We run assembly cells for small mechanical and electrical parts, and we maintain and repair the machines ourselves. We want a table-mounted four-axis SCARA arm as the standard arm for new cells.

1. Reach 350 mm, vertical stroke 200 mm, payload 5 kg.
2. Speeds: 720°/s at shoulder and elbow, 2,000 mm/s vertically, 2,400°/s in tool roll.
3. Swing: at least ±135° at the shoulder and ±130° at the elbow.
4. Return to a taught point within ±0.03 mm.
5. Press parts down with 98 N. A tool that jams sideways at 250 N must not damage the arm.
6. Our tables have four M10 threads on a 120 mm square and two 6 mm pins, 134 mm apart.
7. Our tools have four M6 screws and a 6 mm pin on a 50 mm circle, and a 41 mm centring spigot. Leave a 12 mm passage down to the tool.
8. At the bottom of the stroke the tool face is 40 mm or less above the table. Nothing rises above 740 mm, where the guard's roof is.
9. Bring nineteen signal wires and four air lines (two 6 mm, two 4 mm) from the back of the base to the top of the arm. No cables or hoses may hang outside.
10. Our cabinet supplies 200 V three-phase, 1.3 kW for all axes, plus 24 V and 5 V. The load must not drop when power fails, and the arm must know its position at switch-on.
11. Mass 25 kg or less.
12. Routine checks and adjustments are done with the arm on its table, without losing taught positions.
13. Dry indoor use, IP20, in a guarded cell.
14. 600 arms a year, at about 7,000 dollars each without the cabinet.

The maker should have machining, sheet-metal, welding and finishing shops, and suppliers for castings, forgings, extrusions, mouldings, printed parts, electronics and wiring.

**Design reasoning**

**What the numbers ask of each axis**

The quill (shaft, collars and tool flange) is estimated at 1.1 kg. With the payload, 6.1 kg hangs at the wrist. The outer arm with its drives is about 10 kg; I take its centre midway between its axes. The spinning parts of each joint motor, about 0.5 kg at a radius of 22 mm, add 0.5 × 0.022² × 50² = 0.6 kg m² at the joint.

- Shoulder, arm straight: 6.1 × 0.35² + 10.1 × 0.24² = 1.3 kg m². With the motor's 0.6, a peak of 98 N m gives about 52 rad/s², so 720°/s takes 0.24 s.
- Elbow: 6.1 × 0.225² + 10.1 × 0.11² = 0.43 kg m². With the motor's 0.6, 56 N m reaches full speed in 0.23 s.
- Lift: the weight is 60 N and pressing takes 98 N. I plan 170 N continuous and 500 N peak.
- Side load: 250 N at the tool is what the elbow gives at its peak, 56 / 0.225.

**Main choices**

| Choice | Taken | Alternative | Why it loses |
|---|---|---|---|
| Links | 125 + 225 mm | 175 + 175 mm | Elbow motor, two servos, idler and nut cap need 44.5 + 60 + 40 + 31 + 37.5 = 213 mm in a row |
| Joint gears | Strain wave, 50:1 | Planetary | One arc minute of backlash is 0.10 mm at 350 mm |
| Joint motors | Hollow, frameless, on the axis | 60 mm servo beside the cable tube | Its far side lies 13.5 + 60 = 73.5 mm from the axis; a round column between the table bolts' washers has room for 84.9 − 11 − 7 = 67 mm |
| Lift and roll | One ball screw spline shaft with two turning nuts | Carriage on a rail, roll motor riding along | The roll motor adds 0.68 kg to the 6.1 kg lifted, and its cable must flex through every 200 mm stroke |
| Structure | Sand castings | Pressure die castings | The pedestal's room is 116 mm wide behind a 92 mm mouth, so a steel core can't be drawn; dies also weigh on the price at 600 a year |

**Cables through the joints**

Wires and hoses make a bundle of 15 mm. Each joint has an acetal guide tube of 24 mm bore, which the bundle fills to (15/24)² = 39%. The tube needs a reducer bore of 29 mm, so the elbow takes the same size 25 unit as the shoulder, although its torque is lower. One 400 W motor, housing, rotor shaft and end cap then serve both joints.

The wires are clamped on both sides of each joint and left untied between. At the shoulder 470 mm is free, so 155° twists it 330° a metre. At the elbow the wires make a turn round the axis inside the inner arm, with 400 mm free. The hoses go straight up to swivel unions.

**Shoulder and elbow drives**

The motor gives 1.27 N m. The sealed unit takes an estimated 0.5 N m to turn, which leaves (1.27 − 0.5) × 50 = 38 N m continuous, close to the reducer's 39. The reducer's crossed roller bearing carries the arm. At 720°/s the wave generator turns 120 × 50 = 6,000 rpm, about 7% over the usual limit for greased units. Lower stock ratios don't carry the peak torque, so the reducer's maker must approve this speed.

**Lift and roll on one shaft**

The shaft is 20 mm with a 14 mm bore and a lead of 40 mm.

- *Lift.* 2,000 mm/s needs 3,000 rpm at the nut, or 3,400 with roll at full speed. Through 62:66 teeth the motor turns 3,619 of its 6,000 rpm. Force: 1.27 × 66/62 × 2π/0.04 × 0.87 = 185 N continuous.
- *Lift belt.* 500 N needs 3.7 N m at the nut, so 116 N in the belt (101 N before the screw's losses). At 20 N per mm, its 9 mm carry 180 N.
- *Roll.* Two belts give 50/18 × 84/20 = 11.67:1, so 0.32 N m becomes 3.7 N m before losses. At 10 N m peak the second belt pulls 249 N; its 15 mm carry 300.
- *Coupling.* Turning the shaft in a standing screw nut also lifts it, so the controller turns both motors together. For the same reason both have brakes: with only the screw nut held, the load would spin the shaft down.
- *Stops.* The upper collar's buffer lands on a standing cap 1 mm past the stroke. The cap clears the turning nut by 1 mm.

**Pieces, materials and processes**

| Pieces | Material | Process and what it asks |
|---|---|---|
| Pedestal, inner arm, outer frame, nose | Aluminium A356 | Sand cast over cores, milled, painted; draft, openings that hold the cores |
| Cover | ABS | Injection moulded; 3 mm wall, every hole along the draw |
| Output ring, motor housings, end caps | 6061-T6 | Turned, drilled |
| Nut pulleys, idler pulley; pinion | 6061-T6; 7075-T6 | Turned from toothed bar; no flanges of their own |
| Stop cap | 7075-T6 | Turned, drilled |
| Idler housing; nut bracket | 6061-T6 | Milled; laser cut and bored |
| Rotor shafts, idler shaft, spacer, collars, tool flange | Steel C45 | Turned |
| Guide tubes; insulating rings | Acetal; bakelite | Turned |
| Motor plates | Steel S235 | Laser cut, tapped |
| Connector plate, bottom plate, user panel | Steel DC01 | Laser cut; the panel is also bent |
| Lids | Aluminium 5052-H32 | Laser cut |
| Shaft tube | Aluminium 5052-H32 | Laser cut, rolled, welded to its foot, painted; rounded rim |
| Buffers | NBR | Die cut |
| Junction board | FR4 | Board assembly |

Bought: reducers, motors, encoders, shaft with nuts, belts, bearings, seals, connectors, unions and cells.

**Building it and keeping it running**

1. Build each joint motor onto its reducer. Lower the shoulder drive into the pedestal.
2. Screw down the inner arm through its upper opening.
3. Fit elbow drive, nose, belts and servos to the outer frame. Run the shaft through both nuts before the screw nut's bracket is tightened; the bracket floats 0.25 mm each way, so the shaft lines the nuts up.
4. Screw the outer arm on through the inner arm's lower opening.
5. Thread the harness from the rear plate, then fit the user panel, lids, cover and shaft tube.

To open the outer arm, take off the tool and its hoses and run the quill down: the shaft then ends at 663 − 200 = 463 mm, below the cover's hole. The shaft tube lifts out under the guard's roof once the cover's two front screws are out, and the cover follows. The belts are tensioned by slots in the motor plates and the idler housing. The rear plate comes off 70 mm with all plugs in. The two back-up cells are changed one at a time, so the encoders keep their count.

**Check against the brief**

1. Reach and stroke: met, 125 + 225 = 350 mm and 201 mm to the buffer. Payload: the lift carries 5 kg, but with the arm straight and both joints at 720°/s it pulls outward with 5 × (12.6² × 0.125 + 25.1² × 0.225) = 808 N. With the quill up that bends the shaft by 808 × 80 = 65 N m, at full stroke by 808 × 280 = 226 N m. So the controller must slow a loaded arm as the quill goes down, to half its joint speeds at full stroke: 0.5² × 226 = 57 N m. Each millimetre that the load's centre lies below the tool face adds 0.8 N m at full speed. The makers of shaft and spline nut must confirm such bending in every cycle; then full load at full speed, with the quill up, is to be tested.
2. Speeds: roll met, 400 × 11.67 = 4,667 of the motor's 6,000 rpm. Lift met alone, with the screw nut at 20 × 3,000 = 60,000 of about 70,000. Both at once give 20 × 3,400 = 68,000, too near that limit to count as shown; the nut's maker must approve it. Shoulder and elbow missed at the reducers' usual limit, which gives 673°/s; 720°/s needs their maker's approval, and then a test. With 5 kg at full stroke they are missed in any case: there the controller may allow only 720 / 2 = 360°/s. This stays open: either shaft and spline nut are made stronger, or you agree to the lower speed, which is still to be asked.
3. Swing: met, ±155° and ±145°. The controller must keep the tool out of the rear box.
4. Repeatability: to be tested.
5. Pressing: met, 170 N continuous. Side load: to be tested. At full stroke the shaft bends by 250 × 280 = 70 N m, about 190 MPa taken as an 18 mm tube, before the notch effect of its grooves. The shaft's strength and the spline nut bearing's moment rating must be confirmed.
6. Table: met, four 12 mm holes on a 120 mm square and two reamed 6 mm holes 134 mm apart.
7. Tool: met, with four M6 threads and a 6 mm pin hole on a 50 mm circle, a 41 mm recess and a 14 mm passage.
8. Heights: met by the arm, tool face at 25 mm, top of the shaft tube at 670 mm. The tool's hoses have 740 − 670 = 70 mm to bend in above it, which is to be tested.
9. Services: met, nineteen wires, two 6 mm and two 4 mm hoses, all inside the arm. The harness is a wear part, and the hoses' twist is to be tested.
10. Supply: to be tested. The motors' rated shaft powers add up to 400 × 3 + 100 = 1,300 W, so with losses the four can't all run at full rating at once. The controller must therefore cap their summed draw at 1.3 kW, which may lengthen cycles. Holding: the load puts 60 × 0.04 / 2π = 0.38 N m on the nut, so 0.36 N m on the lift motor's spring brake and 0.03 N m on the roll motor's; the brakes' torque is to be confirmed with the motors' order. Position: met by battery-backed absolute encoders.
11. Mass: met by estimate, 20 to 22 kg; weigh the first arm.
12. Service: met for routine work. A new harness needs the arm off its table, because the pedestal's earth screw is reached from below.
13. IP20: met. The cover's 42 mm hole leaves 11.3 mm round the bare shaft, and with the cover's play 11.3 + 0.6 = 11.9 mm where 12.5 mm is allowed; a 44 mm hole would leave 12.9 mm. With the quill down the upper collars lie at most 11 mm under the hole and close it.
14. Volume and price: not costed; suppliers' quotes for 600 a year must be set against the 7,000 dollars before release. Sand casting, shared joint motors and laser-cut plates serve the price.

The two upper collars sink through the cover's hole, which would pinch a finger. So a tube of 44 mm bore stands on the cover and hides shaft and collars up to 670 mm, 7 mm above the shaft's top. One danger is still to be removed: the shoulder and elbow stop screws stop an arm pushed by hand or jogged, not one at full speed. The first pedestal castings should be sectioned where the box's roof meets the rim, the thickest place.

Next to be done. The model that follows has none of these yet, and all three hold up the arm's release:

1. Give both joints stops that bear full speed, at the shoulder ½ × 1.9 × 12.6² = 151 J; they may take some spare swing. Over the shoulder's spare 20° that is still 151 / 0.35 = 430 N m, for which buffer, lug and casting have to be sized.
2. Order the reducers for 6,000 rpm, in oil if grease won't do, which asks more of the seals; the usual limit gives 720 / 1.07 = 673°/s.
3. Run the tool's hoses, which slide 200 mm in and out of the shaft tube, through full strokes and see that they stay below 740 mm.

design.py (build123d, millimetres) builds the pieces and their assembly, and ends with product, the parts list, where each made piece names the folder of its shop programs. Its other words: bodies: what moves as one, the first standing still; joins: how the copies of a body hold; joints: a tree, each at 0 in the pose drawn; stops: copies that meet at the end of a range; couples: gears, screws, belts and cables; order: each copy with the way it comes from, and how far; show: about six seconds of the product at work; stands: false if it is held, hung or bolted down; mounted: what a wall, door or bench holds; carries: the load of its use; yearly: how many are made in a year; spec: the ratings, loads, sizes and flows of such a product; drives: what moves each axis; tools: tool points with their payload; unit: two parts of one bought reducer or screw; harnesses: wires and cables with their ends, holds and runs, cut to length. Part 1 of 3:

FILE: design.py
"""Four-axis SCARA arm: 350 mm reach, 200 mm stroke, 5 kg, cabled through its joints."""
import functools
import math
from collections import namedtuple

from build123d import *

# Heights count from the table. Each arm's pieces lie about its own joint axis, with +x toward the next axis.

# ---- Axes
INNER_LENGTH, OUTER_LENGTH = 125, 225
J1_ANGLE, J2_ANGLE = -36, 53
J1_RANGE, J2_RANGE, STROKE, J4_RANGE = 155, 145, 200, 360
REDUCTION, LEAD, STARTS = 50, 40, 2
DRAFT = math.tan(math.radians(2))
LEAD_IN = 0.5

# ---- Pedestal
FOOT, FOOT_T, FOOT_R, BOLT_SQUARE, BOLT_HOLE, BOLT_SEAT_Z = 150, 20, 15, 120, 12, 14.5
BOLT_SPOT, BOLT_SPOT_Z = 22, 12.5  # spot faces for M10 washers
FOOT_DOWEL = (-40, 67)
NOTCH_W, NOTCH_H, NOTCH_DEEP, NOTCH_RIB = 14, 5, 9, 4
RIM_R, RIM_Z, PEDESTAL_TOP, RIM_EDGE = 73, 270, 288, 1.5
COLUMN = [(66, 28), (62, 110), (57.5, 190), (56.3, 217), (59.5, 245), (65.5, 259), (71, 264.5), (RIM_R, RIM_Z)]  # radius, height
COLUMN_ROOM = [(46, -1), (46, 14), (58, 28), (54.5, 110), (50, 190), (49, 217), (49.5, 236), (42, 250), (42, 273), (55, 273), (55, 289)]
BOX_W, BOX_R, BOX_BACK, BOX_LOW, BOX_HIGH, BOX_RISE, BOX_WALL, BOX_FLANGE = 90, 10, 113, 12, 250, 8, 7, 13
BOX_MID, BOX_BLEND = (BOX_LOW + BOX_HIGH) / 2, 8
BOX_RIM = 12  # round the cored opening that the connector plate's parts pass
J1_SEAT, J1_POCKET = 270, 116
BOTTOM_RECESS, BOTTOM_DEEP, BOTTOM_T, BOTTOM_PCD = 120, 4, 3, 106
BASE_EARTH, EARTH_SPOT = (0, -39, 10), 10
J1_STOP_R, J2_STOP_R, STOP_THREAD = 65, 73, 12

# ---- Inner arm; rows are height, rear centre, rear radius, front centre, front radius
INNER_LOW, INNER_PARTING, INNER_HIGH, ELBOW_TOP, ELBOW_R = 300, 308, 345, 355, 58
INNER_ROWS = [(INNER_LOW, 0, 63, INNER_LENGTH, 60), (INNER_PARTING, 0, 63.3, INNER_LENGTH, 60.3), (INNER_HIGH, 0, 62.4, INNER_LENGTH, 59.4)]
INNER_ROOM = [(308.5, 0, 57, INNER_LENGTH, 54), (337, 0, 56, INNER_LENGTH, 53)]
NICK_X, NICK_Y, NICK_R = 82, 62, 2  # cast in the lower edge
PILOT = 2  # depth of the centring steps
DOWEL_WAY = 4.2  # the pilots centre each joint; its dowel is pressed into the reducer and only clocks it
RING_D, RING_STEP = 108, 76
J1_BOLT_Z, J2_BOLT_Z, SCREW_SPOT = 308, 343, 66
TUBE_D, TUBE_BORE, BELL_R, CABLE_WAY, TUBE_SEAT, TUBE_SEAT_DEEP = 27, 24, 8, 42, 48, 2.5  # both guide tubes turn with this arm
LID_T, UPPER_LID, LOWER_LID = 2.5, (86, 77, 68), (106, 97, 88)  # lid, screw circle, opening
CLIP_X, CLIP_PAD_Z, DRIVER_WAY, LID_EDGE, ARM_EARTH = 34, 313, 8, 2.5, (99, -28, 335)
J1_LUG, J2_LUG = (56, 71, 16, 290), (66, 80, 26, 348)  # radii, half angle, underside

# ---- Outer arm
FRAME_LOW, SEAM, DECK = 357, 393, 400
FRAME_ROWS = [(FRAME_LOW, -4, 58, OUTER_LENGTH, 51), (375, -6, 60.6, OUTER_LENGTH, 55.4), (SEAM, -7, 62, OUTER_LENGTH, 58)]
TONGUE = (-7, 58, OUTER_LENGTH, 53.2)  # locates the cover, with 0.6 of play all round
FLOOR, LEDGE_Y, DECK_Y, POST_R, PULLEY_WELL, FRAME_EARTH = 362, 41, 46, 47.5, 85, (24, 49, DECK)
IDLER_SPOT, IDLER_SPOT_Z = 32, FLOOR - 0.5  # milled under the idler shaft's head, over the travel of both its slots
J2_SEAT, J2_POCKET, J2_SHELF = 374, 108, 379.5
NOSE_TOP, NOSE_LOW, NOSE_GAP = 350, 284, 0.3
NOSE = [(20, 294), (25.5, 298.5), (31.5, 307), (35.5, 317), (39.5, 330), (45, NOSE_TOP)]  # radius, height
NOSE_BORES = [(56, 334), (46, 303), (22, NOSE_LOW)]  # diameter, floor
LIP_Z, LIP_SPOT, LIP_BORE = 360, 74, 46
COVER_ROWS = [(SEAM, -7, 62, OUTER_LENGTH, 58), (402, -6.9, 61.6, 224.5, 57), (411, -6.7, 61, 224, 56), (420, -6, 60.1, 223, 55), (429, -3.6, 58.4, 222, 54),
              (438, -0.2, 56.3, 220.5, 53), (447, 1.8, 54.8, 218.5, 52), (456, 2.3, 53.8, 216, 51), (465, 2.3, 52.9, 213.2, 50), (474, 2.3, 52, 210, 49),
              (486, 2.3, 50.8, 205.1, 47.8), (500, 2.3, 49.4, 198.6, 46.4), (515, 2.3, 47.9, 191, 44.9), (530, 2.3, 46.4, 183, 43.4), (545, 2.3, 44.9, 175, 41.9)]
COVER_WALL, ROOF_X, ROOF_TOP, ROOF_R, CROWN_R, SHOULDER_R = 3, -15, 535, 545, 200, 19
SCOOP_Z, SCOOP_R, SCOOP_LONG, SCOOP_BLEND, SHAFT_HOLE = 473, 25, 13, 2.5, 42
SHAFT_TUBE_D, SHAFT_TUBE_BORE, SHAFT_TUBE_TOP = 47, 44, 670  # stands in the scoop, round shaft and collars
PANEL_Z, PANEL_T, PANEL_LEG_Y, PANEL_LEG_W = 518, 2, 35, 32
WELL_X, WELL_R = -3, 20  # sunk air unions
USER_X, USER_SCREWS = 47, [(25, 533), (69, 527.5)]  # x, height of the seat
BUTTON = (26, -18)
COVER_POSTS = [(OUTER_LENGTH - 32.5, y) for y in (-8, 8)]

# ---- Hollow strain wave units: bore and rating of size 25, flanges and bolt circles built to order
Reducer = namedtuple("Reducer", "flange thick pcd screw body depth out bore shaft out_d out_pcd out_n in_d in_pcd seal out_seal")
R25 = Reducer(115, 9, 102, 4, 90, 27.5, 21, 29, 35, 76, 57, 12, 42, 35.5, 91, 67)
R25_SLIM = R25._replace(flange=107, thick=8, pcd=100, screw=3)  # the elbow takes this size for its bore
INPUT_STUB, CORD, SEAL_DEEP = 6, 1.5, 1.2

# ---- Joint motors, alike at J1 and J2, measured from the housing's seating face away from the reducer
HOUSING_D, HOUSING_L, HOUSING_LIP, SPIGOT_D, TIE_PCD = 89, 39, 2, 74, 82.5
STATOR_D, STATOR_BORE, STATOR_Z, STACK, WINDING, INSULATOR_BORE = 76, 60, 9, 20, 5, 73
ROTOR_BORE, ROTOR_CUP = 48, 42
BEARING_6809, BEARING_6000 = (45, 58, 7), (10, 26, 8)
WAVE_WASHER, WAVE_FITTED, WAVE_FREE = (52, 57.6, 0.5), 2, 3.5  # bore, outside, strip; heights
CAP_T, CAP_NOTCH, CAP_NOTCH_R, SOCKET_ANGLE = 11, 12, 31, -120
ENCODER_D, ENCODER_H, ENCODER_PCD, ENCODER_EAR, ENCODER_BORE, DISC_HUB = 58, 12, 67, 3, 31, 51

# ---- Ball screw spline (size 2040: its nut turns 3000 rpm at 2000 mm/s, and 3400 with J4) and belts (3GT, which bears 20 N a mm of width)
SHAFT_D, SHAFT_BORE, SHAFT_LOW, SHAFT_TOP = 20, 14, 233, 663
NUT_D, NUT_RING, NUT_FLANGE, NUT_PCD, NUT_FLANGE_T, NUT_RING_H, NUT_NOSE = 43.5, 56, 72, 64, 6, 15, 12
SPLINE_NUT, SCREW_NUT = (63, 36), (48, 31)  # length, pulley screw circle
BELT_PITCH, BELT_BACK, BELT_LAND = 3, 0.8, 0.38
TOOTH_DEEP, TOOTH_ROOT_R, TOOTH_FLARE, TOOTH_TIP_R = 1.2, 0.85, 15, 0.3  # the pulleys' 3GT groove
J3_TEETH, J4_TEETH = (62, 66), (18, 50, 20, 84)  # the first J4 belt runs inside the J3 belt, 4.6 clear of it
J3_BELT, J4_FIRST_BELT, J4_SECOND_BELT = 162, 61, 96  # teeth; at peak they pull 101, 100 and 249 N
UPPER_BELT_Z, UPPER_BELT_W, LOWER_BELT_Z, LOWER_BELT_W = 387, 9, 372.5, 15
Key = namedtuple("Key", "wide long seat way")  # DIN 6885 A, with its depths in shaft and hub
Servo = namedtuple("Servo", "frame length pilot pcd screw shaft stub key end_screw sunk")  # sunk: how far its plate lies below the deck
SERVO_400, SERVO_100 = Servo(60, 114, 50, 70, 4, 14, 30, Key(5, 20, 3, 2.3), 5, 6), Servo(40, 95, 30, 46, 4, 8, 30, Key(3, 20, 1.8, 1.4), 3, 0)  # keys as the motors' makers fit them
SERVO_CAP_D, SERVO_CAP_H = 38, 17  # over the encoder
PLATE_T, PLATE_W, SLOT_TRAVEL, BRACKET_T = 4, 104, 4, 10
IDLER_D, IDLER_KEY, IDLER_LOW, IDLER_SPLIT, IDLER_Z = 10, Key(3, 25, 1.8, 1.4), 364.5, 380.5, 394  # undersides of pinion, pulley and housing
IDLER_H, IDLER_LIP, IDLER_BLOCK, IDLER_WING, IDLER_SPAN, IDLER_SCREW_Y = 44, 1.5, (31, 33), 7, 72, 28
CIRCLIP_GROOVE, CIRCLIP_T, CIRCLIP_B, CIRCLIP_LUG, CIRCLIP_EYE, CIRCLIP_GAP = (27.2, 1.3), 1.2, 2.8, 4.7, 2, 5.3  # DIN 472 26 x 1.2
STOP_CAP_D, STOP_CAP_FOOT, STOP_CAP_WALL, STOP_CAP_GAP = 75, 10, 3, 1
COLLAR_D, COLLAR_H, SLIT, CLAMP_X, CLAMP_SEAT = 40, 10, 1.5, 14.5, 5
LOWER_COLLAR_Z, UPPER_COLLAR_Z, LOWER_BUFFER, UPPER_BUFFER, BUFFER_D = 271, 640, 2, 5, 39
FLANGE_Z, FLANGE_D, FLANGE_T, FLANGE_HUB, FLANGE_PCD, FLANGE_RECESS = 225, 63, 12, 37, 50, 41
FLANGE_H, FLANGE_CUT_Z, FLANGE_CLAMP_Z, FLANGE_SET_Z = LOWER_COLLAR_Z - FLANGE_Z, 21, (28.5, 37.5), 16.5

# ---- Connector plate, seen from behind: across, height
PLATE_REAR_T = 3
MAIN_AT, USER_AT, EARTH_AT = (0, 44), (0, 182), (-26, 172)
AIR_AT = [(6, -9, 151), (6, 9, 151), (4, -24, 146), (4, 24, 146)]  # tube, across, height
AIR_TOP = [(6, WELL_X, -10), (6, WELL_X, 10), (4, WELL_X - 12.5, 0), (4, WELL_X + 12.5, 0)]
UNION = {6: (11, 14), 4: (9, 12)}  # thread, across flats
BOARD_W, BOARD_H, BOARD_T, BOARD_Z, BOARD_HOLES, BOARD_OFF = 58, 60, 1.6, 98, (50, 52), 8
CELL_Z, CELL_D, CELL_Y = 216, 14.5, 11

# ---- What holds the harness
Clip = namedtuple("Clip", "d wide t reach")  # reach: from the bundle to the screw
BUNDLE_CLIP, NECK_CLIP = Clip(15, 12, 1.4, 15.5), Clip(9, 10, 1.2, 12.5)
CLIP_HX, CLIP_POST, BASE_CLIP_Z = BUNDLE_CLIP.reach, 60, 134
TIE_POSTS = [(-27, MAIN_AT[1]), (-27, 160), (27, 160)]  # on the connector plate, for the power wires and the two J1 leads: across, height
NECK_POST, NECK_X, NECK_Z = 25, 4, 478  # the clip over the elbow's tube
WING_TIES, TIE_HOLE, TIE_SPAN = {-1: [(46, 479), (67, 499), (118, 479)], 1: [(52, 484), (90, 484)]}, 3.2, 8  # on each side of the user panel: x, height

PITCH = {3: 0.5, 4: 0.7, 5: 0.8, 6: 1, 8: 1.25}
TAP_DRILL = {3: 2.5, 4: 3.3, 5: 4.2, 6: 5, 8: 6.8}
CLEAR = {3: 3.4, 4: 4.5, 5: 5.5, 6: 6.6}
CLINCH = {3: (4.2, 6.3, 1.5), 4: (5.4, 7.9, 2)}  # self-clinching nuts: hole, body, height
UP, DOWN, BACK, FRONT = (0, 0, 1), (0, 0, -1), (1, 0, 0), (-1, 0, 0)
ON = (Align.CENTER, Align.CENTER, Align.MIN)
ROUND = "round"  # marks a square corner of a turned outline that a quarter circle cuts off, from the point before to the point after


def pitch_r(teeth):
    return teeth * BELT_PITCH / (2 * math.pi)


def centres(small, large, belt):
    """The distance between two pulleys that a belt of so many teeth spans."""
    r1, r2, c = pitch_r(small), pitch_r(large), belt * BELT_PITCH / 2
    for _ in range(30):
        a = math.asin((r2 - r1) / c)
        c += (belt * BELT_PITCH - 2 * c * math.cos(a) - r1 * (math.pi - 2 * a) - r2 * (math.pi + 2 * a)) / 2
    return c


J3_X = OUTER_LENGTH - centres(*J3_TEETH, J3_BELT)
IDLER_X = OUTER_LENGTH - centres(*J4_TEETH[2:], J4_SECOND_BELT)
J4_X = IDLER_X - centres(*J4_TEETH[:2], J4_FIRST_BELT)
J1_OUT, J2_OUT = J1_SEAT + R25.out, J2_SEAT - R25.out
J2_TOP, J3_SEAT = J2_SEAT + R25.depth, DECK - SERVO_400.sunk
SPLINE_FACE, SCREW_FACE = NOSE_TOP + NUT_FLANGE_T + NUT_NOSE, DECK - NUT_FLANGE_T - NUT_NOSE
STOP_CAP_Z, STOP_Z = DECK + BRACKET_T, SCREW_FACE + SCREW_NUT[0] + STOP_CAP_GAP + STOP_CAP_WALL
TRAVEL = UPPER_COLLAR_Z - UPPER_BUFFER - STOP_Z  # down to the buffer, 1 past the stroke
COVER_POST_H = SCOOP_Z - COVER_WALL - STOP_CAP_Z - STOP_CAP_FOOT


def polar(r, angle):
    return r * math.cos(math.radians(angle)), r * math.sin(math.radians(angle))


def circle_of(pcd, count, z, start=0, x=0):
    return [(x + u, v, z) for u, v in (polar(pcd / 2, start + 360 * k / count) for k in range(count))]


def both_sides(xs, y, z):
    return [(x, side * y, z) for x in xs for side in (-1, 1)]


# ---- Holes: what for, kind, diameter, depth, way in, mouths, and whether they are blind
Holes = namedtuple("Holes", "name kind d depth way spots blind", defaults=[False])
J3_SLOTS, J4_SLOTS = (-20, 20), (-10, 42)
J3_PLATE_SCREWS, J4_PLATE_SCREWS = both_sides([round(J3_X) + x for x in J3_SLOTS], DECK_Y, J3_SEAT), both_sides([round(J4_X) + x for x in J4_SLOTS], DECK_Y, DECK)
MOTOR_PLATE_SCREWS = J3_PLATE_SCREWS + J4_PLATE_SCREWS
BRACKET_SCREWS = [p for angle in (70, 110) for p in circle_of(2 * POST_R, 2, DECK, angle, OUTER_LENGTH)]
PLATE_SCREWS = [(side * (BOX_W - BOX_FLANGE) / 2, z) for z in (BOX_LOW + 12, BOX_MID, BOX_HIGH - 12) for side in (-1, 1)]
PEDESTAL_HOLES = [
    Holes("table bolts", "drill", BOLT_HOLE, BOLT_SEAT_Z + 1, UP, both_sides((-BOLT_SQUARE / 2, BOLT_SQUARE / 2), BOLT_SQUARE / 2, 0)),
    Holes("table dowels", "ream", 6, FOOT_T + 1, UP, both_sides(FOOT_DOWEL[:1], FOOT_DOWEL[1], 0)),
    Holes("bottom plate", "tap", 4, 9, UP, circle_of(BOTTOM_PCD, 4, BOTTOM_DEEP, 45), True),
    Holes("earth", "tap", 4, 8.5, UP, [BASE_EARTH], True),
    Holes("reducer", "tap", 4, 9, DOWN, circle_of(R25.pcd, 12, J1_SEAT, 15), True),
    Holes("stop screw", "tap", 8, STOP_THREAD + 2, DOWN, [(J1_STOP_R, 0, PEDESTAL_TOP)], True),
    Holes("connector plate", "tap", 4, 8.5, (-1, 0, 0), [(BOX_BACK, y, z) for y, z in PLATE_SCREWS], True)]
INNER_HOLES = [
    Holes("shoulder screws", "drill", CLEAR[4], 10, UP, circle_of(R25.out_pcd, R25.out_n, INNER_LOW + PILOT, 15)),
    Holes("shoulder dowel", "drill", DOWEL_WAY, 10, UP, circle_of(R25.out_pcd, 1, INNER_LOW + PILOT, 180)),
    Holes("lower lid", "tap", 3, 6.5, UP, circle_of(LOWER_LID[1], 4, INNER_LOW + LID_T, 45, INNER_LENGTH)),
    Holes("earth", "tap", 4, 8.5, UP, [ARM_EARTH], True),
    Holes("cable clip", "tap", 4, 7, DOWN, [(CLIP_X, CLIP_HX, CLIP_PAD_Z)], True),
    Holes("elbow screws", "drill", CLEAR[4], 13, DOWN, circle_of(R25.out_pcd, R25.out_n, J2_OUT, 15, INNER_LENGTH)),
    Holes("elbow dowel", "drill", DOWEL_WAY, 13, DOWN, circle_of(R25.out_pcd, 1, J2_OUT, 0, INNER_LENGTH)),
    Holes("upper lid", "tap", 3, 6, DOWN, circle_of(UPPER_LID[1], 4, INNER_HIGH - LID_T, 45)),
    Holes("stop screw", "tap", 8, STOP_THREAD, DOWN, [(INNER_LENGTH - J2_STOP_R, 0, INNER_HIGH + 2)])]
FRAME_HOLES = [
    Holes("reducer", "tap", 3, 7.5, UP, circle_of(R25_SLIM.pcd, 12, J2_SEAT, 15), True),
    Holes("spline nut", "drill", CLEAR[4], 8, UP, circle_of(NUT_PCD, 6, NOSE_TOP + NUT_FLANGE_T, 30, OUTER_LENGTH)),
    Holes("J4 plate, bracket and earth", "tap", 4, 9, DOWN, J4_PLATE_SCREWS + BRACKET_SCREWS + [FRAME_EARTH], True),
    Holes("J3 plate", "tap", 4, 9, DOWN, J3_PLATE_SCREWS, True)]
NOSE_HOLES = [Holes("spline nut", "tap", 4, 11.5, DOWN, circle_of(NUT_PCD, 6, NOSE_TOP, 30), True)]


def drilled_depth(h):
    """How deep the drill's full diameter goes under a blind thread or reamed seat."""
    return h.depth + {"tap": 2 * PITCH.get(h.d, 0), "ream": 1}.get(h.kind, 0)


def drill_size(h):
    return {"tap": TAP_DRILL.get(h.d), "ream": h.d - 0.2}.get(h.kind, h.d)


def bore(d, z0, z1, x=0, y=0, mode=Mode.SUBTRACT):
    with Locations((x, y, min(z0, z1))):
        Cylinder(d / 2, abs(z1 - z0), align=ON, mode=mode)


def boss(d, z0, z1, x=0, y=0):
    bore(d, z0, z1, x, y, Mode.ADD)


def turned(points, x=0, y=0, mode=Mode.ADD):
    """Revolves an outline of (radius, height) about the upright axis at x, y."""
    with BuildSketch(Plane(origin=(x, y, 0), x_dir=(1, 0, 0), z_dir=(0, -1, 0))) as half:
        with BuildLine():
            for a, b, c in zip(points, points[1:] + points[:1], points[2:] + points[:2]):
                if ROUND in b:
                    TangentArc(a, c, tangent=Vector(b[:2]) - Vector(a))
                elif ROUND not in a and a != b:
                    Line(a, b)
        make_face()
    revolve(half.sketch, Axis((x, y, 0), UP), mode=mode)


def seat(d, mouth, floor, x=0):
    """A bore with a lead-in at its mouth."""
    way = math.copysign(1, floor - mouth)
    turned([(0, mouth), (d / 2 + LEAD_IN, mouth), (d / 2, mouth + way * LEAD_IN), (d / 2, floor), (0, floor)], x, mode=Mode.SUBTRACT)


def drill(groups):
    for h in groups:
        deep, core, r = drilled_depth(h), drill_size(h) / 2, h.d / 2
        mouth = [(h.d, 0), (r, r)] if h.kind == "sink" else [(r, 0)]
        step = [(core, h.depth), (core, deep)] if deep > h.depth else []
        end = step + [(0, deep + core * math.tan(math.radians(20)))] if h.blind else [(0, h.depth)]
        with BuildPart(mode=Mode.PRIVATE) as tool:
            turned([(0, 0), *mouth, (r, h.depth), *end])
        with Locations(*[Plane(spot, z_dir=h.way) for spot in h.spots]):
            add(tool.part, mode=Mode.SUBTRACT)


def oval(z, x0, r0, x1, r1):
    """Two arcs and their common tangents."""
    s = (r0 - r1) / (x1 - x0)
    c = math.sqrt(1 - s * s)
    a, b, d, e = (x0 + r0 * s, r0 * c, z), (x0 + r0 * s, -r0 * c, z), (x1 + r1 * s, -r1 * c, z), (x1 + r1 * s, r1 * c, z)
    return Wire([Edge.make_three_point_arc(a, (x0 - r0, 0, z), b), Edge.make_line(b, d), Edge.make_three_point_arc(d, (x1 + r1, 0, z), e), Edge.make_line(e, a)])


def lofted(rows, wall=0, ruled=False, mode=Mode.ADD):
    loft([Face(oval(z, x0, r0 - wall, x1, r1 - wall)) for z, x0, r0, x1, r1 in rows], ruled=ruled, mode=mode)


def lug(r0, r1, half, low, high):
    """A drafted stop sector on the +x side of the joint."""
    faces = []
    for z, grow in ((low, 0), (high, (high - low) * DRAFT)):
        a, b, turn = r0 - grow, r1 + grow, half + math.degrees(grow / r0)
        with BuildSketch(Plane.XY.offset(z)) as sector:
            with BuildLine():
                inner, outer = CenterArc((0, 0), a, -turn, 2 * turn), CenterArc((0, 0), b, -turn, 2 * turn)
                Line(inner @ 0, outer @ 0)
                Line(inner @ 1, outer @ 1)
            make_face()
            fillet(sector.vertices(), 2)
        faces.append(sector.sketch.face())
    loft(faces)


# ======== Castings and cover
def box_section(x, inset, r):
    """The rear box across x; top and bottom are ridged for draft."""
    w, low, high = BOX_W / 2 - inset, BOX_LOW + inset, BOX_HIGH - inset + BOX_RISE * max(BOX_BACK - x, 0) / BOX_W
    with BuildSketch(Plane.YZ.offset(x)) as section:
        Polygon((w, low), (w, high), (0, high + w * DRAFT), (-w, high), (-w, low), (0, low - w * DRAFT), align=None)
        fillet([v for v in section.vertices() if abs(v.X) > 1], r)
    return section.sketch.face()


def foot_plan(z):
    half, ridge = FOOT / 2 - 0.3, FOOT / 2 + 1.2  # drafted from the parting
    with BuildSketch(Plane.XY.offset(z)) as plan:
        Polygon((half, -half), (ridge, 0), (half, half), (-half, half), (-ridge, 0), (-half, -half), align=None)
        fillet([v for v in plan.vertices() if abs(v.Y) > 1], FOOT_R)
    return plan.sketch


@functools.cache
def pedestal_skin():
    with BuildPart(mode=Mode.PRIVATE) as foot:
        extrude(foot_plan(0), FOOT_T + 2)
        with BuildSketch(Plane.YZ):
            Polygon((-FOOT, 0), (FOOT, 0), (FOOT, FOOT_T - 1.8), (0, FOOT_T + 1.2), (-FOOT, FOOT_T - 1.8), align=None)
        extrude(amount=FOOT, both=True, mode=Mode.INTERSECT)
        with BuildSketch(Plane.XZ):  # blend into the foot
            with BuildLine():
                RadiusArc((RIM_R, FOOT_T - 1), (COLUMN[0][0] - 0.3, COLUMN[0][1]), 9)
                Polyline((COLUMN[0][0] - 0.3, COLUMN[0][1]), (0, COLUMN[0][1]), (0, FOOT_T - 1), (RIM_R, FOOT_T - 1))
            make_face()
        revolve(axis=Axis.Z)
        for sx in (-1, 1):  # bolt seats, open at the corners
            for sy in (-1, 1):
                near, far = BOLT_SQUARE / 2 - FOOT_R + 1, FOOT / 2 + 5
                with BuildSketch(Plane((0, sy * BOLT_SQUARE / 2, BOLT_SEAT_Z), (1, 0, 0), (0, sy * 0.02, 1))) as corner:
                    with BuildLine():
                        Polyline(*[(sx * x, sy * (y - BOLT_SQUARE / 2)) for x, y in ((near, near), (far, near), (far, far), (near - 1, far))], close=True)
                    make_face()
                    fillet(corner.vertices().sort_by_distance((0, -sy * FOOT, 0))[0], FOOT_R - 1)
                extrude(amount=FOOT_T, dir=UP, mode=Mode.SUBTRACT)
    with BuildPart() as skin:
        with BuildSketch(Plane.XZ):
            with BuildLine():
                Polyline(COLUMN[-1], (RIM_R, PEDESTAL_TOP), (0, PEDESTAL_TOP), (0, 1), (COLUMN[0][0] + 1.2, 1))
                Spline((COLUMN[0][0] + 1.2, 1), *COLUMN, tangents=[(-0.04, 1), (0, 1)])
            make_face()
        revolve(axis=Axis.Z)
        loft([box_section(20, 0, BOX_R), box_section(BOX_BACK, 0, BOX_R)])
        fillet([e for e in skin.edges(Select.NEW) if e.center().X < RIM_R], BOX_BLEND)
        add(foot.part)
    return skin.part


@functools.cache
def pedestal_room():
    with BuildPart() as room:
        turned([(0, COLUMN_ROOM[0][1]), *COLUMN_ROOM, (0, COLUMN_ROOM[-1][1])])
        with Locations((BOX_BACK / 2 - 4, 0, BOX_MID)):
            Box(BOX_BACK - 16, BOX_W - 2 * BOX_WALL, BOX_HIGH - BOX_LOW - 2 * BOX_WALL)
        fillet([e for e in room.edges().filter_by(GeomType.LINE) if e.center().X > 60], 4)
        extrude(box_section(BOX_BACK + 1, BOX_RIM, 6), 16, dir=(-1, 0, 0))
        x, y, z = BASE_EARTH
        with BuildSketch(Plane.XY.offset(z + 1)):  # lug with a pad for the earth screw
            SlotCenterPoint((x, y - 14), (x, y), 14)
        extrude(amount=12, mode=Mode.SUBTRACT)
        bore(EARTH_SPOT - 1, z - 1.5, z + 1, x, y)
    return room.part


def make_pedestal():
    with BuildPart() as part:
        add(pedestal_skin())
        add(pedestal_room(), mode=Mode.SUBTRACT)
        seat(J1_POCKET, PEDESTAL_TOP, J1_SEAT)
        seat(R25.body, J1_SEAT, J1_SEAT - R25.depth)
        turned([(RIM_R - RIM_EDGE, PEDESTAL_TOP), (RIM_R + 1, PEDESTAL_TOP - RIM_EDGE - 1), (RIM_R + 1, PEDESTAL_TOP)], mode=Mode.SUBTRACT)
        bore(BOTTOM_RECESS, 0, BOTTOM_DEEP)
        bore(EARTH_SPOT, 0, BASE_EARTH[2], *BASE_EARTH[:2])
        for x, y, _ in PEDESTAL_HOLES[0].spots:
            bore(BOLT_SPOT, BOLT_SPOT_Z, FOOT_T, x, y)
        with BuildSketch():  # notches along the lower edges
            with PolarLocations(FOOT / 2, 4):
                with GridLocations(0, NOTCH_W + NOTCH_RIB, 1, 2):
                    RectangleRounded(2 * NOTCH_DEEP, NOTCH_W, 4)
            with Locations((-FOOT / 2, 0)):  # the front one has no rib
                RectangleRounded(2 * NOTCH_DEEP, 2 * NOTCH_W + NOTCH_RIB, 4)
        extrude(amount=NOTCH_H, mode=Mode.SUBTRACT)
        drill(PEDESTAL_HOLES)
    return part.part


@functools.cache
def inner_arm_skin():
    with BuildPart() as skin:
        lofted(INNER_ROWS, ruled=True)
        fillet(skin.faces().sort_by(Axis.Z)[-1].edges(), 11)
        fillet(skin.faces().sort_by(Axis.Z)[0].edges(), 4.5)
        with BuildPart(mode=Mode.PRIVATE) as elbow:  # the boss runs out into the arm's top
            lofted([(INNER_HIGH - 16, INNER_LENGTH - 20, ELBOW_R - 6, INNER_LENGTH, ELBOW_R + 1), (ELBOW_TOP, INNER_LENGTH - 2, ELBOW_R - 0.7, INNER_LENGTH, ELBOW_R)])
        add(elbow.part)
        turned([(0, INNER_HIGH - 1), (8.5, INNER_HIGH - 1), (7.5, INNER_HIGH + 2), (0, INNER_HIGH + 2)], INNER_LENGTH - J2_STOP_R)
        lug(*J1_LUG, INNER_LOW + 1)
        turned([(0, INNER_LOW), (NICK_R + (INNER_PARTING - INNER_LOW) * DRAFT, INNER_LOW), (NICK_R, INNER_PARTING), (0, INNER_PARTING)], NICK_X, NICK_Y, Mode.SUBTRACT)
    return skin.part


@functools.cache
def inner_arm_room():
    floor, ceiling = INNER_ROOM[0][0], INNER_ROOM[1][0]
    with BuildPart() as room:
        lofted(INNER_ROOM)
        fillet([e for f in room.faces().filter_by(Plane.XY) for e in f.edges()], 3)
        bore(14, floor - 1, CLIP_PAD_Z, CLIP_X, CLIP_HX)  # bosses for the cable clip, the earth screw and the stop screw
        bore(EARTH_SPOT - 1, ARM_EARTH[2] - 1.5, ceiling + 1, *ARM_EARTH[:2])
        turned([(0, INNER_HIGH + 2 - STOP_THREAD), (8, INNER_HIGH + 2 - STOP_THREAD), (12, ceiling), (0, ceiling)], INNER_LENGTH - J2_STOP_R, mode=Mode.SUBTRACT)
        bore(SCREW_SPOT - 1, floor, floor + 1.5)  # stock for the spot face
        boss(UPPER_LID[2], ceiling - 1, INNER_HIGH + 1)
        boss(CABLE_WAY - 5, INNER_LOW - 1, floor + 2)
        r = LOWER_LID[2] / 2  # the lower opening is rounded where the wires pass over it
        turned([(0, INNER_LOW - 1), (r, INNER_LOW - 1), (r, floor - LID_EDGE), (r, floor, ROUND), (r + LID_EDGE, floor), (r + LID_EDGE, floor + 1), (0, floor + 1)], INNER_LENGTH)
    return room.part


def make_inner_arm():
    with BuildPart() as part:
        add(inner_arm_skin())
        add(inner_arm_room(), mode=Mode.SUBTRACT)
        seat(RING_STEP, INNER_LOW, INNER_LOW + PILOT)
        bore(CABLE_WAY, INNER_LOW, J1_BOLT_Z)
        bore(SCREW_SPOT, J1_BOLT_Z, CLIP_PAD_Z + 1)
        bore(UPPER_LID[0] + 0.6, INNER_HIGH - LID_T, INNER_HIGH + 3)
        with BuildSketch(Plane.XY.offset(INNER_HIGH)):  # way to the clip's screw, under the lid
            SlotCenterPoint((0, 0), (CLIP_X, CLIP_HX), DRIVER_WAY)
            split(bisect_by=Plane.YZ)
        extrude(amount=INNER_ROOM[1][0] - 1 - INNER_HIGH, mode=Mode.SUBTRACT)
        seat(R25.out_d, ELBOW_TOP, J2_OUT, INNER_LENGTH)
        seat(TUBE_SEAT, J2_OUT, J2_OUT - TUBE_SEAT_DEEP, INNER_LENGTH)
        seat(CABLE_WAY, J2_OUT - TUBE_SEAT_DEEP, J2_BOLT_Z, INNER_LENGTH)
        bore(SCREW_SPOT, ARM_EARTH[2], J2_BOLT_Z, INNER_LENGTH)
        bore(EARTH_SPOT, ARM_EARTH[2] - 2, ARM_EARTH[2], *ARM_EARTH[:2])
        bore(LOWER_LID[0] + 0.6, INNER_LOW, INNER_LOW + LID_T, INNER_LENGTH)
        drill(INNER_HOLES)
    return part.part


@functools.cache
def frame_skin():
    with BuildPart() as skin:
        lofted(FRAME_ROWS)
        fillet(skin.faces().sort_by(Axis.Z)[0].edges(), 2)
        turned([(0, NOSE_TOP + NOSE_GAP), (NOSE[-1][0], NOSE_TOP + NOSE_GAP), (FRAME_ROWS[0][4], FRAME_LOW + 2), (0, FRAME_LOW + 2)], OUTER_LENGTH)
        lug(*J2_LUG, FRAME_LOW + 1)
    return skin.part


@functools.cache
def frame_room():
    """The belt well between the two ledges; it rises past the deck."""
    top = DECK + 5
    lean = (top - FLOOR) * DRAFT
    with BuildPart() as room:
        lofted([(FLOOR, 50, LEDGE_Y - lean, OUTER_LENGTH - 20, LEDGE_Y - lean), (top, 50, LEDGE_Y, OUTER_LENGTH - 20, LEDGE_Y)])
        fillet(room.faces().sort_by(Axis.Z)[0].edges(), 2)
        turned([(0, FLOOR), (LEDGE_Y - lean - 1.5, FLOOR), (LEDGE_Y - lean, FLOOR + 1.5), (LEDGE_Y, top), (0, top)], OUTER_LENGTH)
        turned([(0, FLOOR), (60.5, FLOOR), (60, J2_SEAT + 1), (55.5, J2_SHELF), (54.5, top), (0, top)], mode=Mode.SUBTRACT)  # elbow boss
        with Locations((50, 0, J2_SHELF)):  # open toward the J3 motor's pulley
            Box(30, 46, top - J2_SHELF, align=ON)
        with BuildSketch(Plane.XZ):  # rib
            with Locations((112, FLOOR)):
                Trapezoid(7, 7, 80, align=(Align.CENTER, Align.MIN))
        extrude(amount=LEDGE_Y, both=True, mode=Mode.SUBTRACT)
    return room.part


def j3_seat_plan():
    """The recess in which the J3 motor plate slides"""
    with BuildSketch(Plane.XY.offset(J3_SEAT)) as plan:
        with Locations((round(J3_X), 0)):
            RectangleRounded(SERVO_400.frame + SLOT_TRAVEL, PLATE_W + 2, 5.5)
    return plan.sketch


def make_outer_frame():
    with BuildPart() as part:
        add(frame_skin())
        extrude(Face(oval(SEAM, *TONGUE)), DECK - SEAM, dir=UP)
        add(frame_room(), mode=Mode.SUBTRACT)
        seat(J2_POCKET, FRAME_LOW, J2_SEAT)
        seat(R25.body, J2_SEAT, DECK)
        seat(NUT_FLANGE, NOSE_TOP + NOSE_GAP, NOSE_TOP + NUT_FLANGE_T, OUTER_LENGTH)
        bore(LIP_BORE, NOSE_TOP, FLOOR, OUTER_LENGTH)
        bore(LIP_SPOT, LIP_Z, FLOOR + 1, OUTER_LENGTH)
        bore(PULLEY_WELL, FLOOR, DECK, OUTER_LENGTH)
        bore(IDLER_SPOT, IDLER_SPOT_Z, FLOOR + 1, round(IDLER_X))
        extrude(j3_seat_plan(), DECK - J3_SEAT, mode=Mode.SUBTRACT)
        drill(FRAME_HOLES)
    return part.part


@functools.cache
def nose_skin():
    with BuildPart() as skin:
        with BuildSketch(Plane.XZ) as half:
            with BuildLine():
                Polyline(NOSE[-1], (0, NOSE_TOP), (0, NOSE_LOW), (NOSE[0][0] - 0.5, NOSE_LOW), NOSE[0])
                Spline(*NOSE)
            make_face()
            fillet(half.vertices().sort_by_distance((*NOSE[0], 0))[0], 8)
        revolve(axis=Axis.Z)
        lofted([(NOSE_LOW + 2, -28, 7, -10, 7), (NOSE_LOW + 42, -28, 8.2, -10, 8.2)])  # lug behind the neck
    return skin.part


def make_nose():
    with BuildPart() as part:
        add(nose_skin())
        seat(NOSE_BORES[0][0], NOSE_TOP, NOSE_BORES[0][1])
        for d, floor in NOSE_BORES[1:]:
            bore(d, floor, NOSE_TOP)
        drill(NOSE_HOLES)
    return part.part


def cover_dome(wall):
    """The cover's outer body, or with a wall the room in it."""
    axis = Axis((ROOF_X, 0, ROOF_TOP - ROOF_R), (0, 1, 0))
    with BuildSketch(Plane.YZ.offset(ROOF_X)) as crown:
        with BuildLine():
            arc = Spline(*[(y, ROOF_TOP - wall - y * y / (2 * CROWN_R)) for y in (70, 0, -70)])
            Polyline(arc @ 1, ((arc @ 1).X, INNER_LOW), ((arc @ 0).X, INNER_LOW), arc @ 0)
        make_face()
    with BuildPart() as dome:
        lofted(COVER_ROWS, wall)
        revolve(crown.sketch.rotate(axis, -25).faces(), axis, 80, mode=Mode.INTERSECT)
        fillet(max(dome.faces(), key=lambda f: f.normal_at().Z).edges(), SHOULDER_R - wall)
        lofted([(z, OUTER_LENGTH - SCOOP_LONG, r, OUTER_LENGTH, r) for z, r in ((SCOOP_Z - wall, SCOOP_R + wall), (SCOOP_Z + 30, SCOOP_R + wall + 1.5))], mode=Mode.SUBTRACT)
        if not wall:  # the scoop's rim blends into the roof
            fillet([e for e in dome.edges().filter_by(GeomType.BSPLINE) if e.center().Z > SCOOP_Z + 1 and math.hypot(e.center().X - OUTER_LENGTH + SCOOP_LONG / 2, e.center().Y) < SCOOP_R + SCOOP_LONG], SCOOP_BLEND)
    return dome.part


@functools.cache
def cover_skin():
    """The cover as the mould's cavity forms it: its outside, with all holes."""
    with BuildPart() as skin:
        add(cover_dome(0))
        pins = [(SHAFT_HOLE / 2, SCOOP_Z - 22, SCOOP_Z + 2, OUTER_LENGTH, 0), (WELL_R, PANEL_Z - 1, ROOF_TOP + 1, WELL_X, 0), (14, PANEL_Z + 4, ROOF_TOP, USER_X, 0), (7.5, PANEL_Z + 6, ROOF_TOP, *BUTTON)]
        pins += [(1.7, SCOOP_Z - 4, SCOOP_Z + 1, x, y) for x, y in COVER_POSTS]
        for x, z in USER_SCREWS:
            pins += [(1.7, PANEL_Z - 1, z + 1, x, 0), (3.2, z, ROOF_TOP + 1, x, 0)]
        for r, low, high, x, y in pins:
            turned([(0, low), (r, low), (r + (high - low) * DRAFT / 2, high), (0, high)], x, y, Mode.SUBTRACT)
    return skin.part


@functools.cache
def cover_room():
    with BuildPart() as room:
        add(cover_dome(COVER_WALL))
        for r, x in [(WELL_R + 2, WELL_X)] + [(3.6, x) for x, _ in USER_SCREWS]:  # collar and bosses that stand on the user panel
            turned([(0, PANEL_Z), (r, PANEL_Z), (r + (ROOF_TOP - PANEL_Z) * DRAFT, ROOF_TOP), (0, ROOF_TOP)], x, mode=Mode.SUBTRACT)
    return room.part


def make_cover():
    with BuildPart() as part:
        add(cover_skin())
        add(cover_room(), mode=Mode.SUBTRACT)
    return part.part


# ======== Joint drives
RING_HOLES = [Holes("shoulder screws", "drill", CLEAR[4], INNER_LOW + PILOT - J1_OUT, DOWN, circle_of(R25.out_pcd, R25.out_n, INNER_LOW + PILOT - J1_OUT, 15)),
              Holes("dowel", "drill", DOWEL_WAY, INNER_LOW + PILOT - J1_OUT, DOWN, circle_of(R25.out_pcd, 1, INNER_LOW + PILOT - J1_OUT, 180))]
CAP_HOLES = [Holes("tie screws", "drill", CLEAR[3], CAP_T, DOWN, circle_of(TIE_PCD, 6, CAP_T, 30)), Holes("encoder", "tap", 3, CAP_T + 3, DOWN, circle_of(ENCODER_PCD, 2, CAP_T))]
SLIP, TIGHT, C = 0.015, 0.02, LEAD_IN  # radial play of a spigot; interference of a bearing seat; chamfer


def turn_and_drill(outside, inside, holes=()):
    """A lathe piece from its outer and inner outline, both listed from below."""
    with BuildPart() as part:
        turned(outside + (inside[::-1] or [(0, outside[-1][1]), (0, outside[0][1])]))
        drill(holes)
    return part.part


def output_ring_outline():
    top, r, step, pilot = INNER_LOW + PILOT - J1_OUT, RING_D / 2, RING_STEP / 2 - SLIP, R25.out_d / 2
    collar, way = TUBE_SEAT / 2, CABLE_WAY / 2
    return ([(r - C, -PILOT), (r, C - PILOT), (r, top - PILOT - 0.5), (step, top - PILOT - 0.5), (step, top - C), (step - C, top)],
            [(pilot + C, -PILOT), (pilot, C - PILOT), (pilot, 0), (collar, 0), (collar, TUBE_SEAT_DEEP), (way + C, TUBE_SEAT_DEEP), (way, TUBE_SEAT_DEEP + C), (way, top)])


def make_output_ring():  # its rim is the band between pedestal and inner arm
    return turn_and_drill(*output_ring_outline(), RING_HOLES)


def housing_outline():
    """It is bored down to its lip at the stator's size, so both end windings stand 2 from the metal."""
    r, spigot, lip, seat_r = HOUSING_D / 2, SPIGOT_D / 2 - SLIP, SPIGOT_D / 2 - 3, STATOR_D / 2 + 0.03  # the stator's glue gap
    return ([(spigot - C, -PILOT), (spigot, C - PILOT), (spigot, 0), (r - C, 0), (r, C), (r, HOUSING_L)],
            [(lip, -PILOT), (lip, HOUSING_LIP), (seat_r, HOUSING_LIP), (seat_r, HOUSING_L - C), (seat_r + C, HOUSING_L)])


HOUSING_HOLES = [Holes("tie screws", "drill", 3.8, HOUSING_L, DOWN, circle_of(TIE_PCD, 6, HOUSING_L, 30))]


def make_motor_housing():
    return turn_and_drill(*housing_outline(), HOUSING_HOLES)


def insulating_ring_outline():
    """It lines the housing round the inner end winding, and the stator's stack stops on it."""
    r, b, high, edge = STATOR_D / 2 - 0.05, INSULATOR_BORE / 2, STATOR_Z - HOUSING_LIP, 0.3
    return [(r - edge, 0), (r, edge), (r, high)], [(b, 0), (b, high - edge), (b + edge, high)]


def make_insulating_ring():
    return turn_and_drill(*insulating_ring_outline())


def rotor_shaft_outline():
    """A cup that sits on the wave generator's stub; rotor, bearing and encoder disc follow one another on it."""
    collar, rotor, journal, pilot, shoulder, end = ROTOR_BORE / 2 + 2, ROTOR_BORE / 2 - SLIP, (BEARING_6809[0] + TIGHT) / 2, R25.in_d / 2, HOUSING_L - 2, HOUSING_L + CAP_T + 6
    return ([(collar - C, INPUT_STUB - 3), (collar, INPUT_STUB - 3 + C), (collar, STATOR_Z - 2), (rotor, STATOR_Z - 2), (rotor, shoulder - 0.3), (rotor - 0.3, shoulder), (journal, shoulder), (journal, end - C), (journal - C, end)],
            [(pilot + C, INPUT_STUB - 3), (pilot, INPUT_STUB - 3 + C), (pilot, INPUT_STUB), (R25.bore / 2, INPUT_STUB), (R25.bore / 2, INPUT_STUB + 4), (ROTOR_CUP / 2, INPUT_STUB + 4), (ROTOR_CUP / 2, end)])


ROTOR_SHAFT_HOLES = [Holes("wave generator screws", "drill", CLEAR[3], 4, UP, circle_of(R25.in_pcd, 6, INPUT_STUB))]


def make_rotor_shaft():
    return turn_and_drill(*rotor_shaft_outline(), ROTOR_SHAFT_HOLES)


def end_cap_outline():
    """The bearing slides in its seat, against a wave washer; the recess on top centres the encoder."""
    r, spigot, seat_r, recess = HOUSING_D / 2, STATOR_D / 2, BEARING_6809[1] / 2 + 0.01, ENCODER_D / 2
    shoulder, way = BEARING_6809[2] - 2 + WAVE_FITTED, WAVE_WASHER[0] / 2
    return ([(spigot - C, -3), (spigot, C - 3), (spigot, 0), (r, 0), (r, CAP_T - C), (r - C, CAP_T)],
            [(seat_r + C, -3), (seat_r, C - 3), (seat_r, shoulder), (way, shoulder), (way, CAP_T - PILOT), (recess, CAP_T - PILOT), (recess, CAP_T - C), (recess + C, CAP_T)])


def make_end_cap():
    with BuildPart() as part:
        add(turn_and_drill(*end_cap_outline(), CAP_HOLES))
        with BuildSketch():  # notch for the stator's socket
            SlotCenterPoint(polar(HOUSING_D / 2, SOCKET_ANGLE), polar(CAP_NOTCH_R + CAP_NOTCH / 2, SOCKET_ANGLE), CAP_NOTCH)
        extrude(amount=CAP_T, both=True, mode=Mode.SUBTRACT)
    return part.part


def guide_tube_outline():
    """Its collar lies at the reducer's output face, z = 0; the head is pressed in, and opens in a bell mouth."""
    end = -(R25.out + R25.depth + HOUSING_L + CAP_T + ENCODER_H + 1)
    r, b, collar, head = TUBE_D / 2, TUBE_BORE / 2, TUBE_SEAT / 2 - 0.25, CABLE_WAY / 2 + 0.04
    return ([(r - 0.3, end), (r, end + 1), (r, 0.1), (collar, 0.1), (collar, TUBE_SEAT_DEEP), (head, TUBE_SEAT_DEEP), (head, BELL_R - C), (head - C, BELL_R)],
            [(b + 1, end), (b, end, ROUND), (b, end + 1), (b, 0), (b, BELL_R, ROUND), (b + BELL_R, BELL_R)])


def make_guide_tube():
    return turn_and_drill(*guide_tube_outline())


def reducer_threads(u):
    """Tapped holes of housing, output and wave generator."""
    return ([Holes("motor", "tap", 3, 11.5, UP, circle_of(TIE_PCD, 6, -u.depth, 30), True)],
            [Holes("arm", "tap", 4, 9.5, DOWN, circle_of(u.out_pcd, u.out_n, u.out, 180 / u.out_n), True)],
            [Holes("rotor shaft", "tap", 3, 5, UP, circle_of(u.in_pcd, 6, -u.depth - INPUT_STUB))])


def seal_groove(d, z0, z1):
    turned([(d / 2 - 0.2, z0), (d / 2 + CORD + 0.2, z0), (d / 2 + CORD + 0.2, z1), (d / 2 - 0.2, z1)], mode=Mode.SUBTRACT)


def make_reducer_housing(u):
    r, top, way, out = u.body / 2 - SLIP, u.out - 3, u.shaft / 2 + 0.05, u.out_d / 2 + 0.05
    with BuildPart() as part:
        turned([(way, -u.depth), (r - C, -u.depth), (r, C - u.depth), (r, 0), (u.flange / 2, 0), (u.flange / 2, u.thick), (r, u.thick), (r, top - C), (r - C, top), (out, top), (out, 2), (way, 2)])
        seat(SPIGOT_D, -u.depth, PILOT + 0.5 - u.depth)
        seal_groove(u.seal, 0, SEAL_DEEP)
        drill(reducer_threads(u)[0] + [Holes("flange", "drill", CLEAR[u.screw], u.thick, UP, circle_of(u.pcd, 12, 0, 15))])
    return part.part

def make_reducer_output(u):
    r, way = u.out_d / 2 - SLIP, u.shaft / 2 + 0.45
    with BuildPart() as part:
        turned([(way, 2.1), (r, 2.1), (r, u.out - C), (r - C, u.out), (way + 2, u.out), (way + 2, u.out - 1), (way, u.out - 1)])
        seal_groove(u.out_seal, u.out - SEAL_DEEP, u.out)
        drill(reducer_threads(u)[1] + [Holes("dowel", "drill", 4, 7, DOWN, circle_of(u.out_pcd, 1, u.out, 180))])
    return part.part


def make_wave_generator(u):
    low, stub = -u.depth - INPUT_STUB, u.in_d / 2 - SLIP
    return turn_and_drill([(stub - C, low), (stub, low + C), (stub, -u.depth - 0.2), (u.shaft / 2, -u.depth - 0.2), (u.shaft / 2, u.out - 1)], [(u.bore / 2, low), (u.bore / 2, u.out - 1)], reducer_threads(u)[2])


def socket_mouth(place, across, deep):
    with Locations(place):
        Box(*across, 2 * deep, mode=Mode.SUBTRACT)


POWER_MOUTH, ENCODER_MOUTH, BRAKE_MOUTH = ((7.1, 7.1), 6), ((14.2, 5.5), 4.5), ((6.2, 5.5), 4.5)  # Micro-Fit 2x2, JST PA 6, JST PA 2: all latch
STATOR_SOCKET = Rot(0, 0, SOCKET_ANGLE) * Pos(CAP_NOTCH_R + CAP_NOTCH / 2 + 0.2, 0, HOUSING_L + CAP_T + 4)
ENCODER_SOCKET = Rot(0, 0, -SOCKET_ANGLE) * Pos(25, 0, ENCODER_H + 3) * Rot(0, 0, 90)


def make_stator():
    top, outer, inner = STATOR_Z + STACK, STATOR_D / 2 - 2, STATOR_BORE / 2 + 1
    x, y, mouth = STATOR_SOCKET.position
    with BuildPart() as part:
        turned([(STATOR_BORE / 2, STATOR_Z + C), (STATOR_BORE / 2 + C, STATOR_Z), (inner, STATOR_Z), (inner + 1, STATOR_Z - WINDING), (outer - 1, STATOR_Z - WINDING), (outer, STATOR_Z), (STATOR_D / 2, STATOR_Z),
                (STATOR_D / 2, top), (outer, top), (outer - 1, top + WINDING), (inner + 1, top + WINDING), (inner, top), (STATOR_BORE / 2, top)])
        with Locations((0, 0, STATOR_Z - WINDING), (0, 0, top + WINDING)):  # gaps between the coils
            with PolarLocations((outer + inner) / 2, 12, 15):
                Box(8, 1, 1.5 * WINDING, mode=Mode.SUBTRACT)
        boss(4, top + 1, HOUSING_L + 1, *polar(inner + 2.8, SOCKET_ANGLE))
        boss(CAP_NOTCH - 0.4, HOUSING_L + 0.3, mouth, x, y)
        socket_mouth(STATOR_SOCKET, *POWER_MOUTH)
    return part.part


def make_rotor():
    r = STATOR_BORE / 2 - 0.6
    with BuildPart() as part:
        boss(2 * r, STATOR_Z - 2, STATOR_Z + STACK + 2)
        seat(ROTOR_BORE, STATOR_Z - 2, STATOR_Z + STACK + 2)
        with PolarLocations(r, 10):  # gaps between the magnets
            Box(4, 1.5, 4 * HOUSING_L, mode=Mode.SUBTRACT)
    return part.part


def make_encoder():
    with BuildPart() as part:
        with BuildSketch():
            SlotCenterToCenter(ENCODER_PCD, 8)
        extrude(amount=ENCODER_EAR)
        boss(ENCODER_D - 2 * SLIP, 0.3 - PILOT, ENCODER_H)
        bore(ENCODER_D - 3, -PILOT, ENCODER_H - 5)
        bore(ENCODER_BORE, 0, ENCODER_H)
        with Locations(ENCODER_SOCKET * Pos(0, 0, -4)):
            Box(*[size + 1.6 for size in ENCODER_MOUTH[0]], 4, align=ON)
        socket_mouth(ENCODER_SOCKET, *ENCODER_MOUTH)
        drill([Holes("ears", "drill", CLEAR[3], ENCODER_EAR, UP, circle_of(ENCODER_PCD, 2, 0))])
    return part.part


DISC_THREADS = [Holes("set screw", "tap", 3, 3.2, (*polar(-1, angle), 0), [(*polar(DISC_HUB / 2, angle), 2.5)]) for angle in (0, -SOCKET_ANGLE)]


def make_encoder_disc():
    """Its hub stands on the bearing's inner ring, which sets the gap to the read head."""
    r, hub, low = BEARING_6809[0] / 2, DISC_HUB / 2, BEARING_6809[2] - 2 - CAP_T
    return turn_and_drill([(r + 1.5, low), (r + 1.5, 0), (hub, 0), (hub, 5), (hub + 1.4, 5), (hub + 1.4, 6)], [(r + 0.02, low), (r + 0.02, 6)], DISC_THREADS)


def make_wave_washer():
    inner, outer, strip = WAVE_WASHER
    wave = (WAVE_FITTED - strip) / 2
    rims = [Edge.make_spline([Vector(*polar(d / 2, a), wave + polar(wave, 3 * a)[0]) for a in range(0, 360, 10)], periodic=True) for d in (inner, outer)]
    with BuildPart() as part:
        extrude(Face.make_surface_from_curves(*rims), strip, dir=UP)
    return part.part


def make_ring(inner, outer, high):
    return turn_and_drill([(outer / 2, 0), (outer / 2, high)], [(inner / 2, 0), (inner / 2, high)])


def raceway(size, play):
    """The inner ring's deep groove; the balls that run in it are part of the outer ring."""
    r, middle = size[0] / 2 + 0.16 * (size[1] - size[0]) + play, size[2] / 2
    return [(r, middle - 1.5), (r - 0.7, middle - 0.8), (r - 0.7, middle + 0.8), (r, middle + 1.5)]


def make_bearing_inner(size):
    groove, b, high = raceway(size, 0), size[0] / 2, size[2]
    return turn_and_drill([(groove[0][0], 0), *groove, (groove[0][0], high)], [(b, 0), (b, high)])


def make_bearing_outer(size):
    balls, r, high = raceway(size, 0.05), size[1] / 2, size[2]
    return turn_and_drill([(r - 0.3, 0), (r, 0.3), (r, high - 0.3), (r - 0.3, high)], [(r - 2, 0), (r - 2, 0.5), (balls[0][0], 0.5), *balls, (balls[0][0], high - 0.5), (r - 2, high - 0.5), (r - 2, high)])


def make_o_ring(d):
    with BuildPart() as part:
        Torus((d + CORD) / 2, CORD / 2)
    return part.part


# ======== Lift and roll drives
WEB = 4


def tip_r(teeth):
    return round(pitch_r(teeth) - BELT_LAND, 2)


@functools.cache
def tooth_section(teeth):
    """A 3GT rim: round-bottomed grooves with flared flanks and rounded tips."""
    r, (u, v), (du, dv) = tip_r(teeth), polar(TOOTH_ROOT_R, 90 + TOOTH_FLARE), polar(1, TOOTH_FLARE)
    with BuildSketch(mode=Mode.PRIVATE) as groove:
        with BuildLine():
            ThreePointArc((u, v), (-TOOTH_ROOT_R, 0), (u, -v))
            Polyline((u, -v), (u + du, -v - dv), (u + du, v + dv), (u, v))
        make_face()
    with BuildSketch() as rim:
        Circle(r)
        with PolarLocations(r - TOOTH_DEEP + TOOTH_ROOT_R, teeth, 180 / teeth):
            add(groove.sketch, mode=Mode.SUBTRACT)
        fillet([p for p in rim.vertices() if math.hypot(p.X, p.Y) > r - 0.01 and abs(p.Y) > 0.01], TOOTH_TIP_R)
    return rim.sketch


def toothed(teeth, z0, z1, mode=Mode.ADD, turn=0):
    extrude(Pos(0, 0, z0) * Rot(0, 0, turn) * tooth_section(teeth), z1 - z0, dir=UP, mode=mode)


def keyway(key, d):
    """In a hub, on its +x side."""
    Box(d / 2 + key.way, key.wide, 60, align=(Align.MIN, Align.CENTER, Align.CENTER), mode=Mode.SUBTRACT)


def keyseat(key, d, z):
    """In a shaft, on its +x side."""
    with BuildSketch(Plane.YZ.offset(d / 2 - key.seat)) as slot:
        with Locations((0, z)):
            SlotOverall(key.long, key.wide, rotation=90)
    extrude(slot.sketch, key.wide, mode=Mode.SUBTRACT)


def pulley(outline, teeth, holes=(), keyed=False):
    outside, inside = outline
    with BuildPart() as part:
        add(turn_and_drill(outside, inside, holes))
        toothed(teeth, outside[0][1] - 1, outside[-1][1] + 1, Mode.INTERSECT)
        if keyed:
            keyway(IDLER_KEY, IDLER_D)
    return part.part


KEY_Z, IDLER_HUB, IDLER_RIM = 15, 14, 22
LIFT_PULLEY_HOLES = [Holes("nut screws", "drill", CLEAR[4], WEB, UP, circle_of(SCREW_NUT[1], 6, -WEB))]
ROLL_PULLEY_HOLES = [Holes("nut screws", "drill", CLEAR[4], WEB, UP, circle_of(SPLINE_NUT[1], 6, 0))]


def lift_pulley_outline():
    """Its lower edge is tapered, to enter the slack belt."""
    r, top, pilot, way = tip_r(J3_TEETH[1]), 10.5, NUT_D / 2, SHAFT_D / 2 + 1
    return [(r - 1.5, -WEB), (r, 2 - WEB), (r, top)], [(way, -WEB), (way, 0), (pilot, 0), (pilot, top - C), (pilot + C, top)]


def roll_pulley_outline():
    """It is relieved over the nose screws, and the lift pulley turns inside its rim."""
    r, low, top, pilot, way = tip_r(J4_TEETH[3]), IDLER_LOW - SPLINE_FACE, IDLER_SPLIT - SPLINE_FACE - 0.5, NUT_D / 2, SHAFT_D / 2 + 1
    rim = round(tip_r(J3_TEETH[1])) + 3
    return [(r, low), (r, top)], [(36, low), (36, low + 1), (pilot + C, low + 1), (pilot, low + 1 + C), (pilot, 0), (way, 0), (way, WEB), (rim, WEB), (rim, top)]


def idler_pinion_outline():
    r, top, b = tip_r(J4_TEETH[2]), IDLER_SPLIT - IDLER_LOW, IDLER_D / 2
    return [(r, 0), (r, top)], [(b + 0.6, 0), (b, 0.6), (b, top)]


def idler_pulley_outline():
    """The boss under it is the pinion's upper rim."""
    r, face, top, b = tip_r(J4_TEETH[1]), 12, IDLER_Z + IDLER_LIP - IDLER_SPLIT, IDLER_D / 2
    return [(IDLER_RIM / 2, 0), (IDLER_RIM / 2, 1), (r, 1), (r, face), (IDLER_HUB / 2 + 0.5, face), (IDLER_HUB / 2 + 0.5, top)], [(b + 0.6, 0), (b, 0.6), (b, top)]


def make_lift_pulley():
    return pulley(lift_pulley_outline(), J3_TEETH[1], LIFT_PULLEY_HOLES)


def make_roll_pulley():
    return pulley(roll_pulley_outline(), J4_TEETH[3], ROLL_PULLEY_HOLES)


def make_idler_pinion():
    return pulley(idler_pinion_outline(), J4_TEETH[2], keyed=True)


def make_idler_pulley():
    return pulley(idler_pulley_outline(), J4_TEETH[1], keyed=True)


IDLER_WASHER = (8.4, 16, 1.6)
IDLER_SHOULDER = IDLER_Z + IDLER_H - 1 - IDLER_LOW
IDLER_END = IDLER_SHOULDER + 12
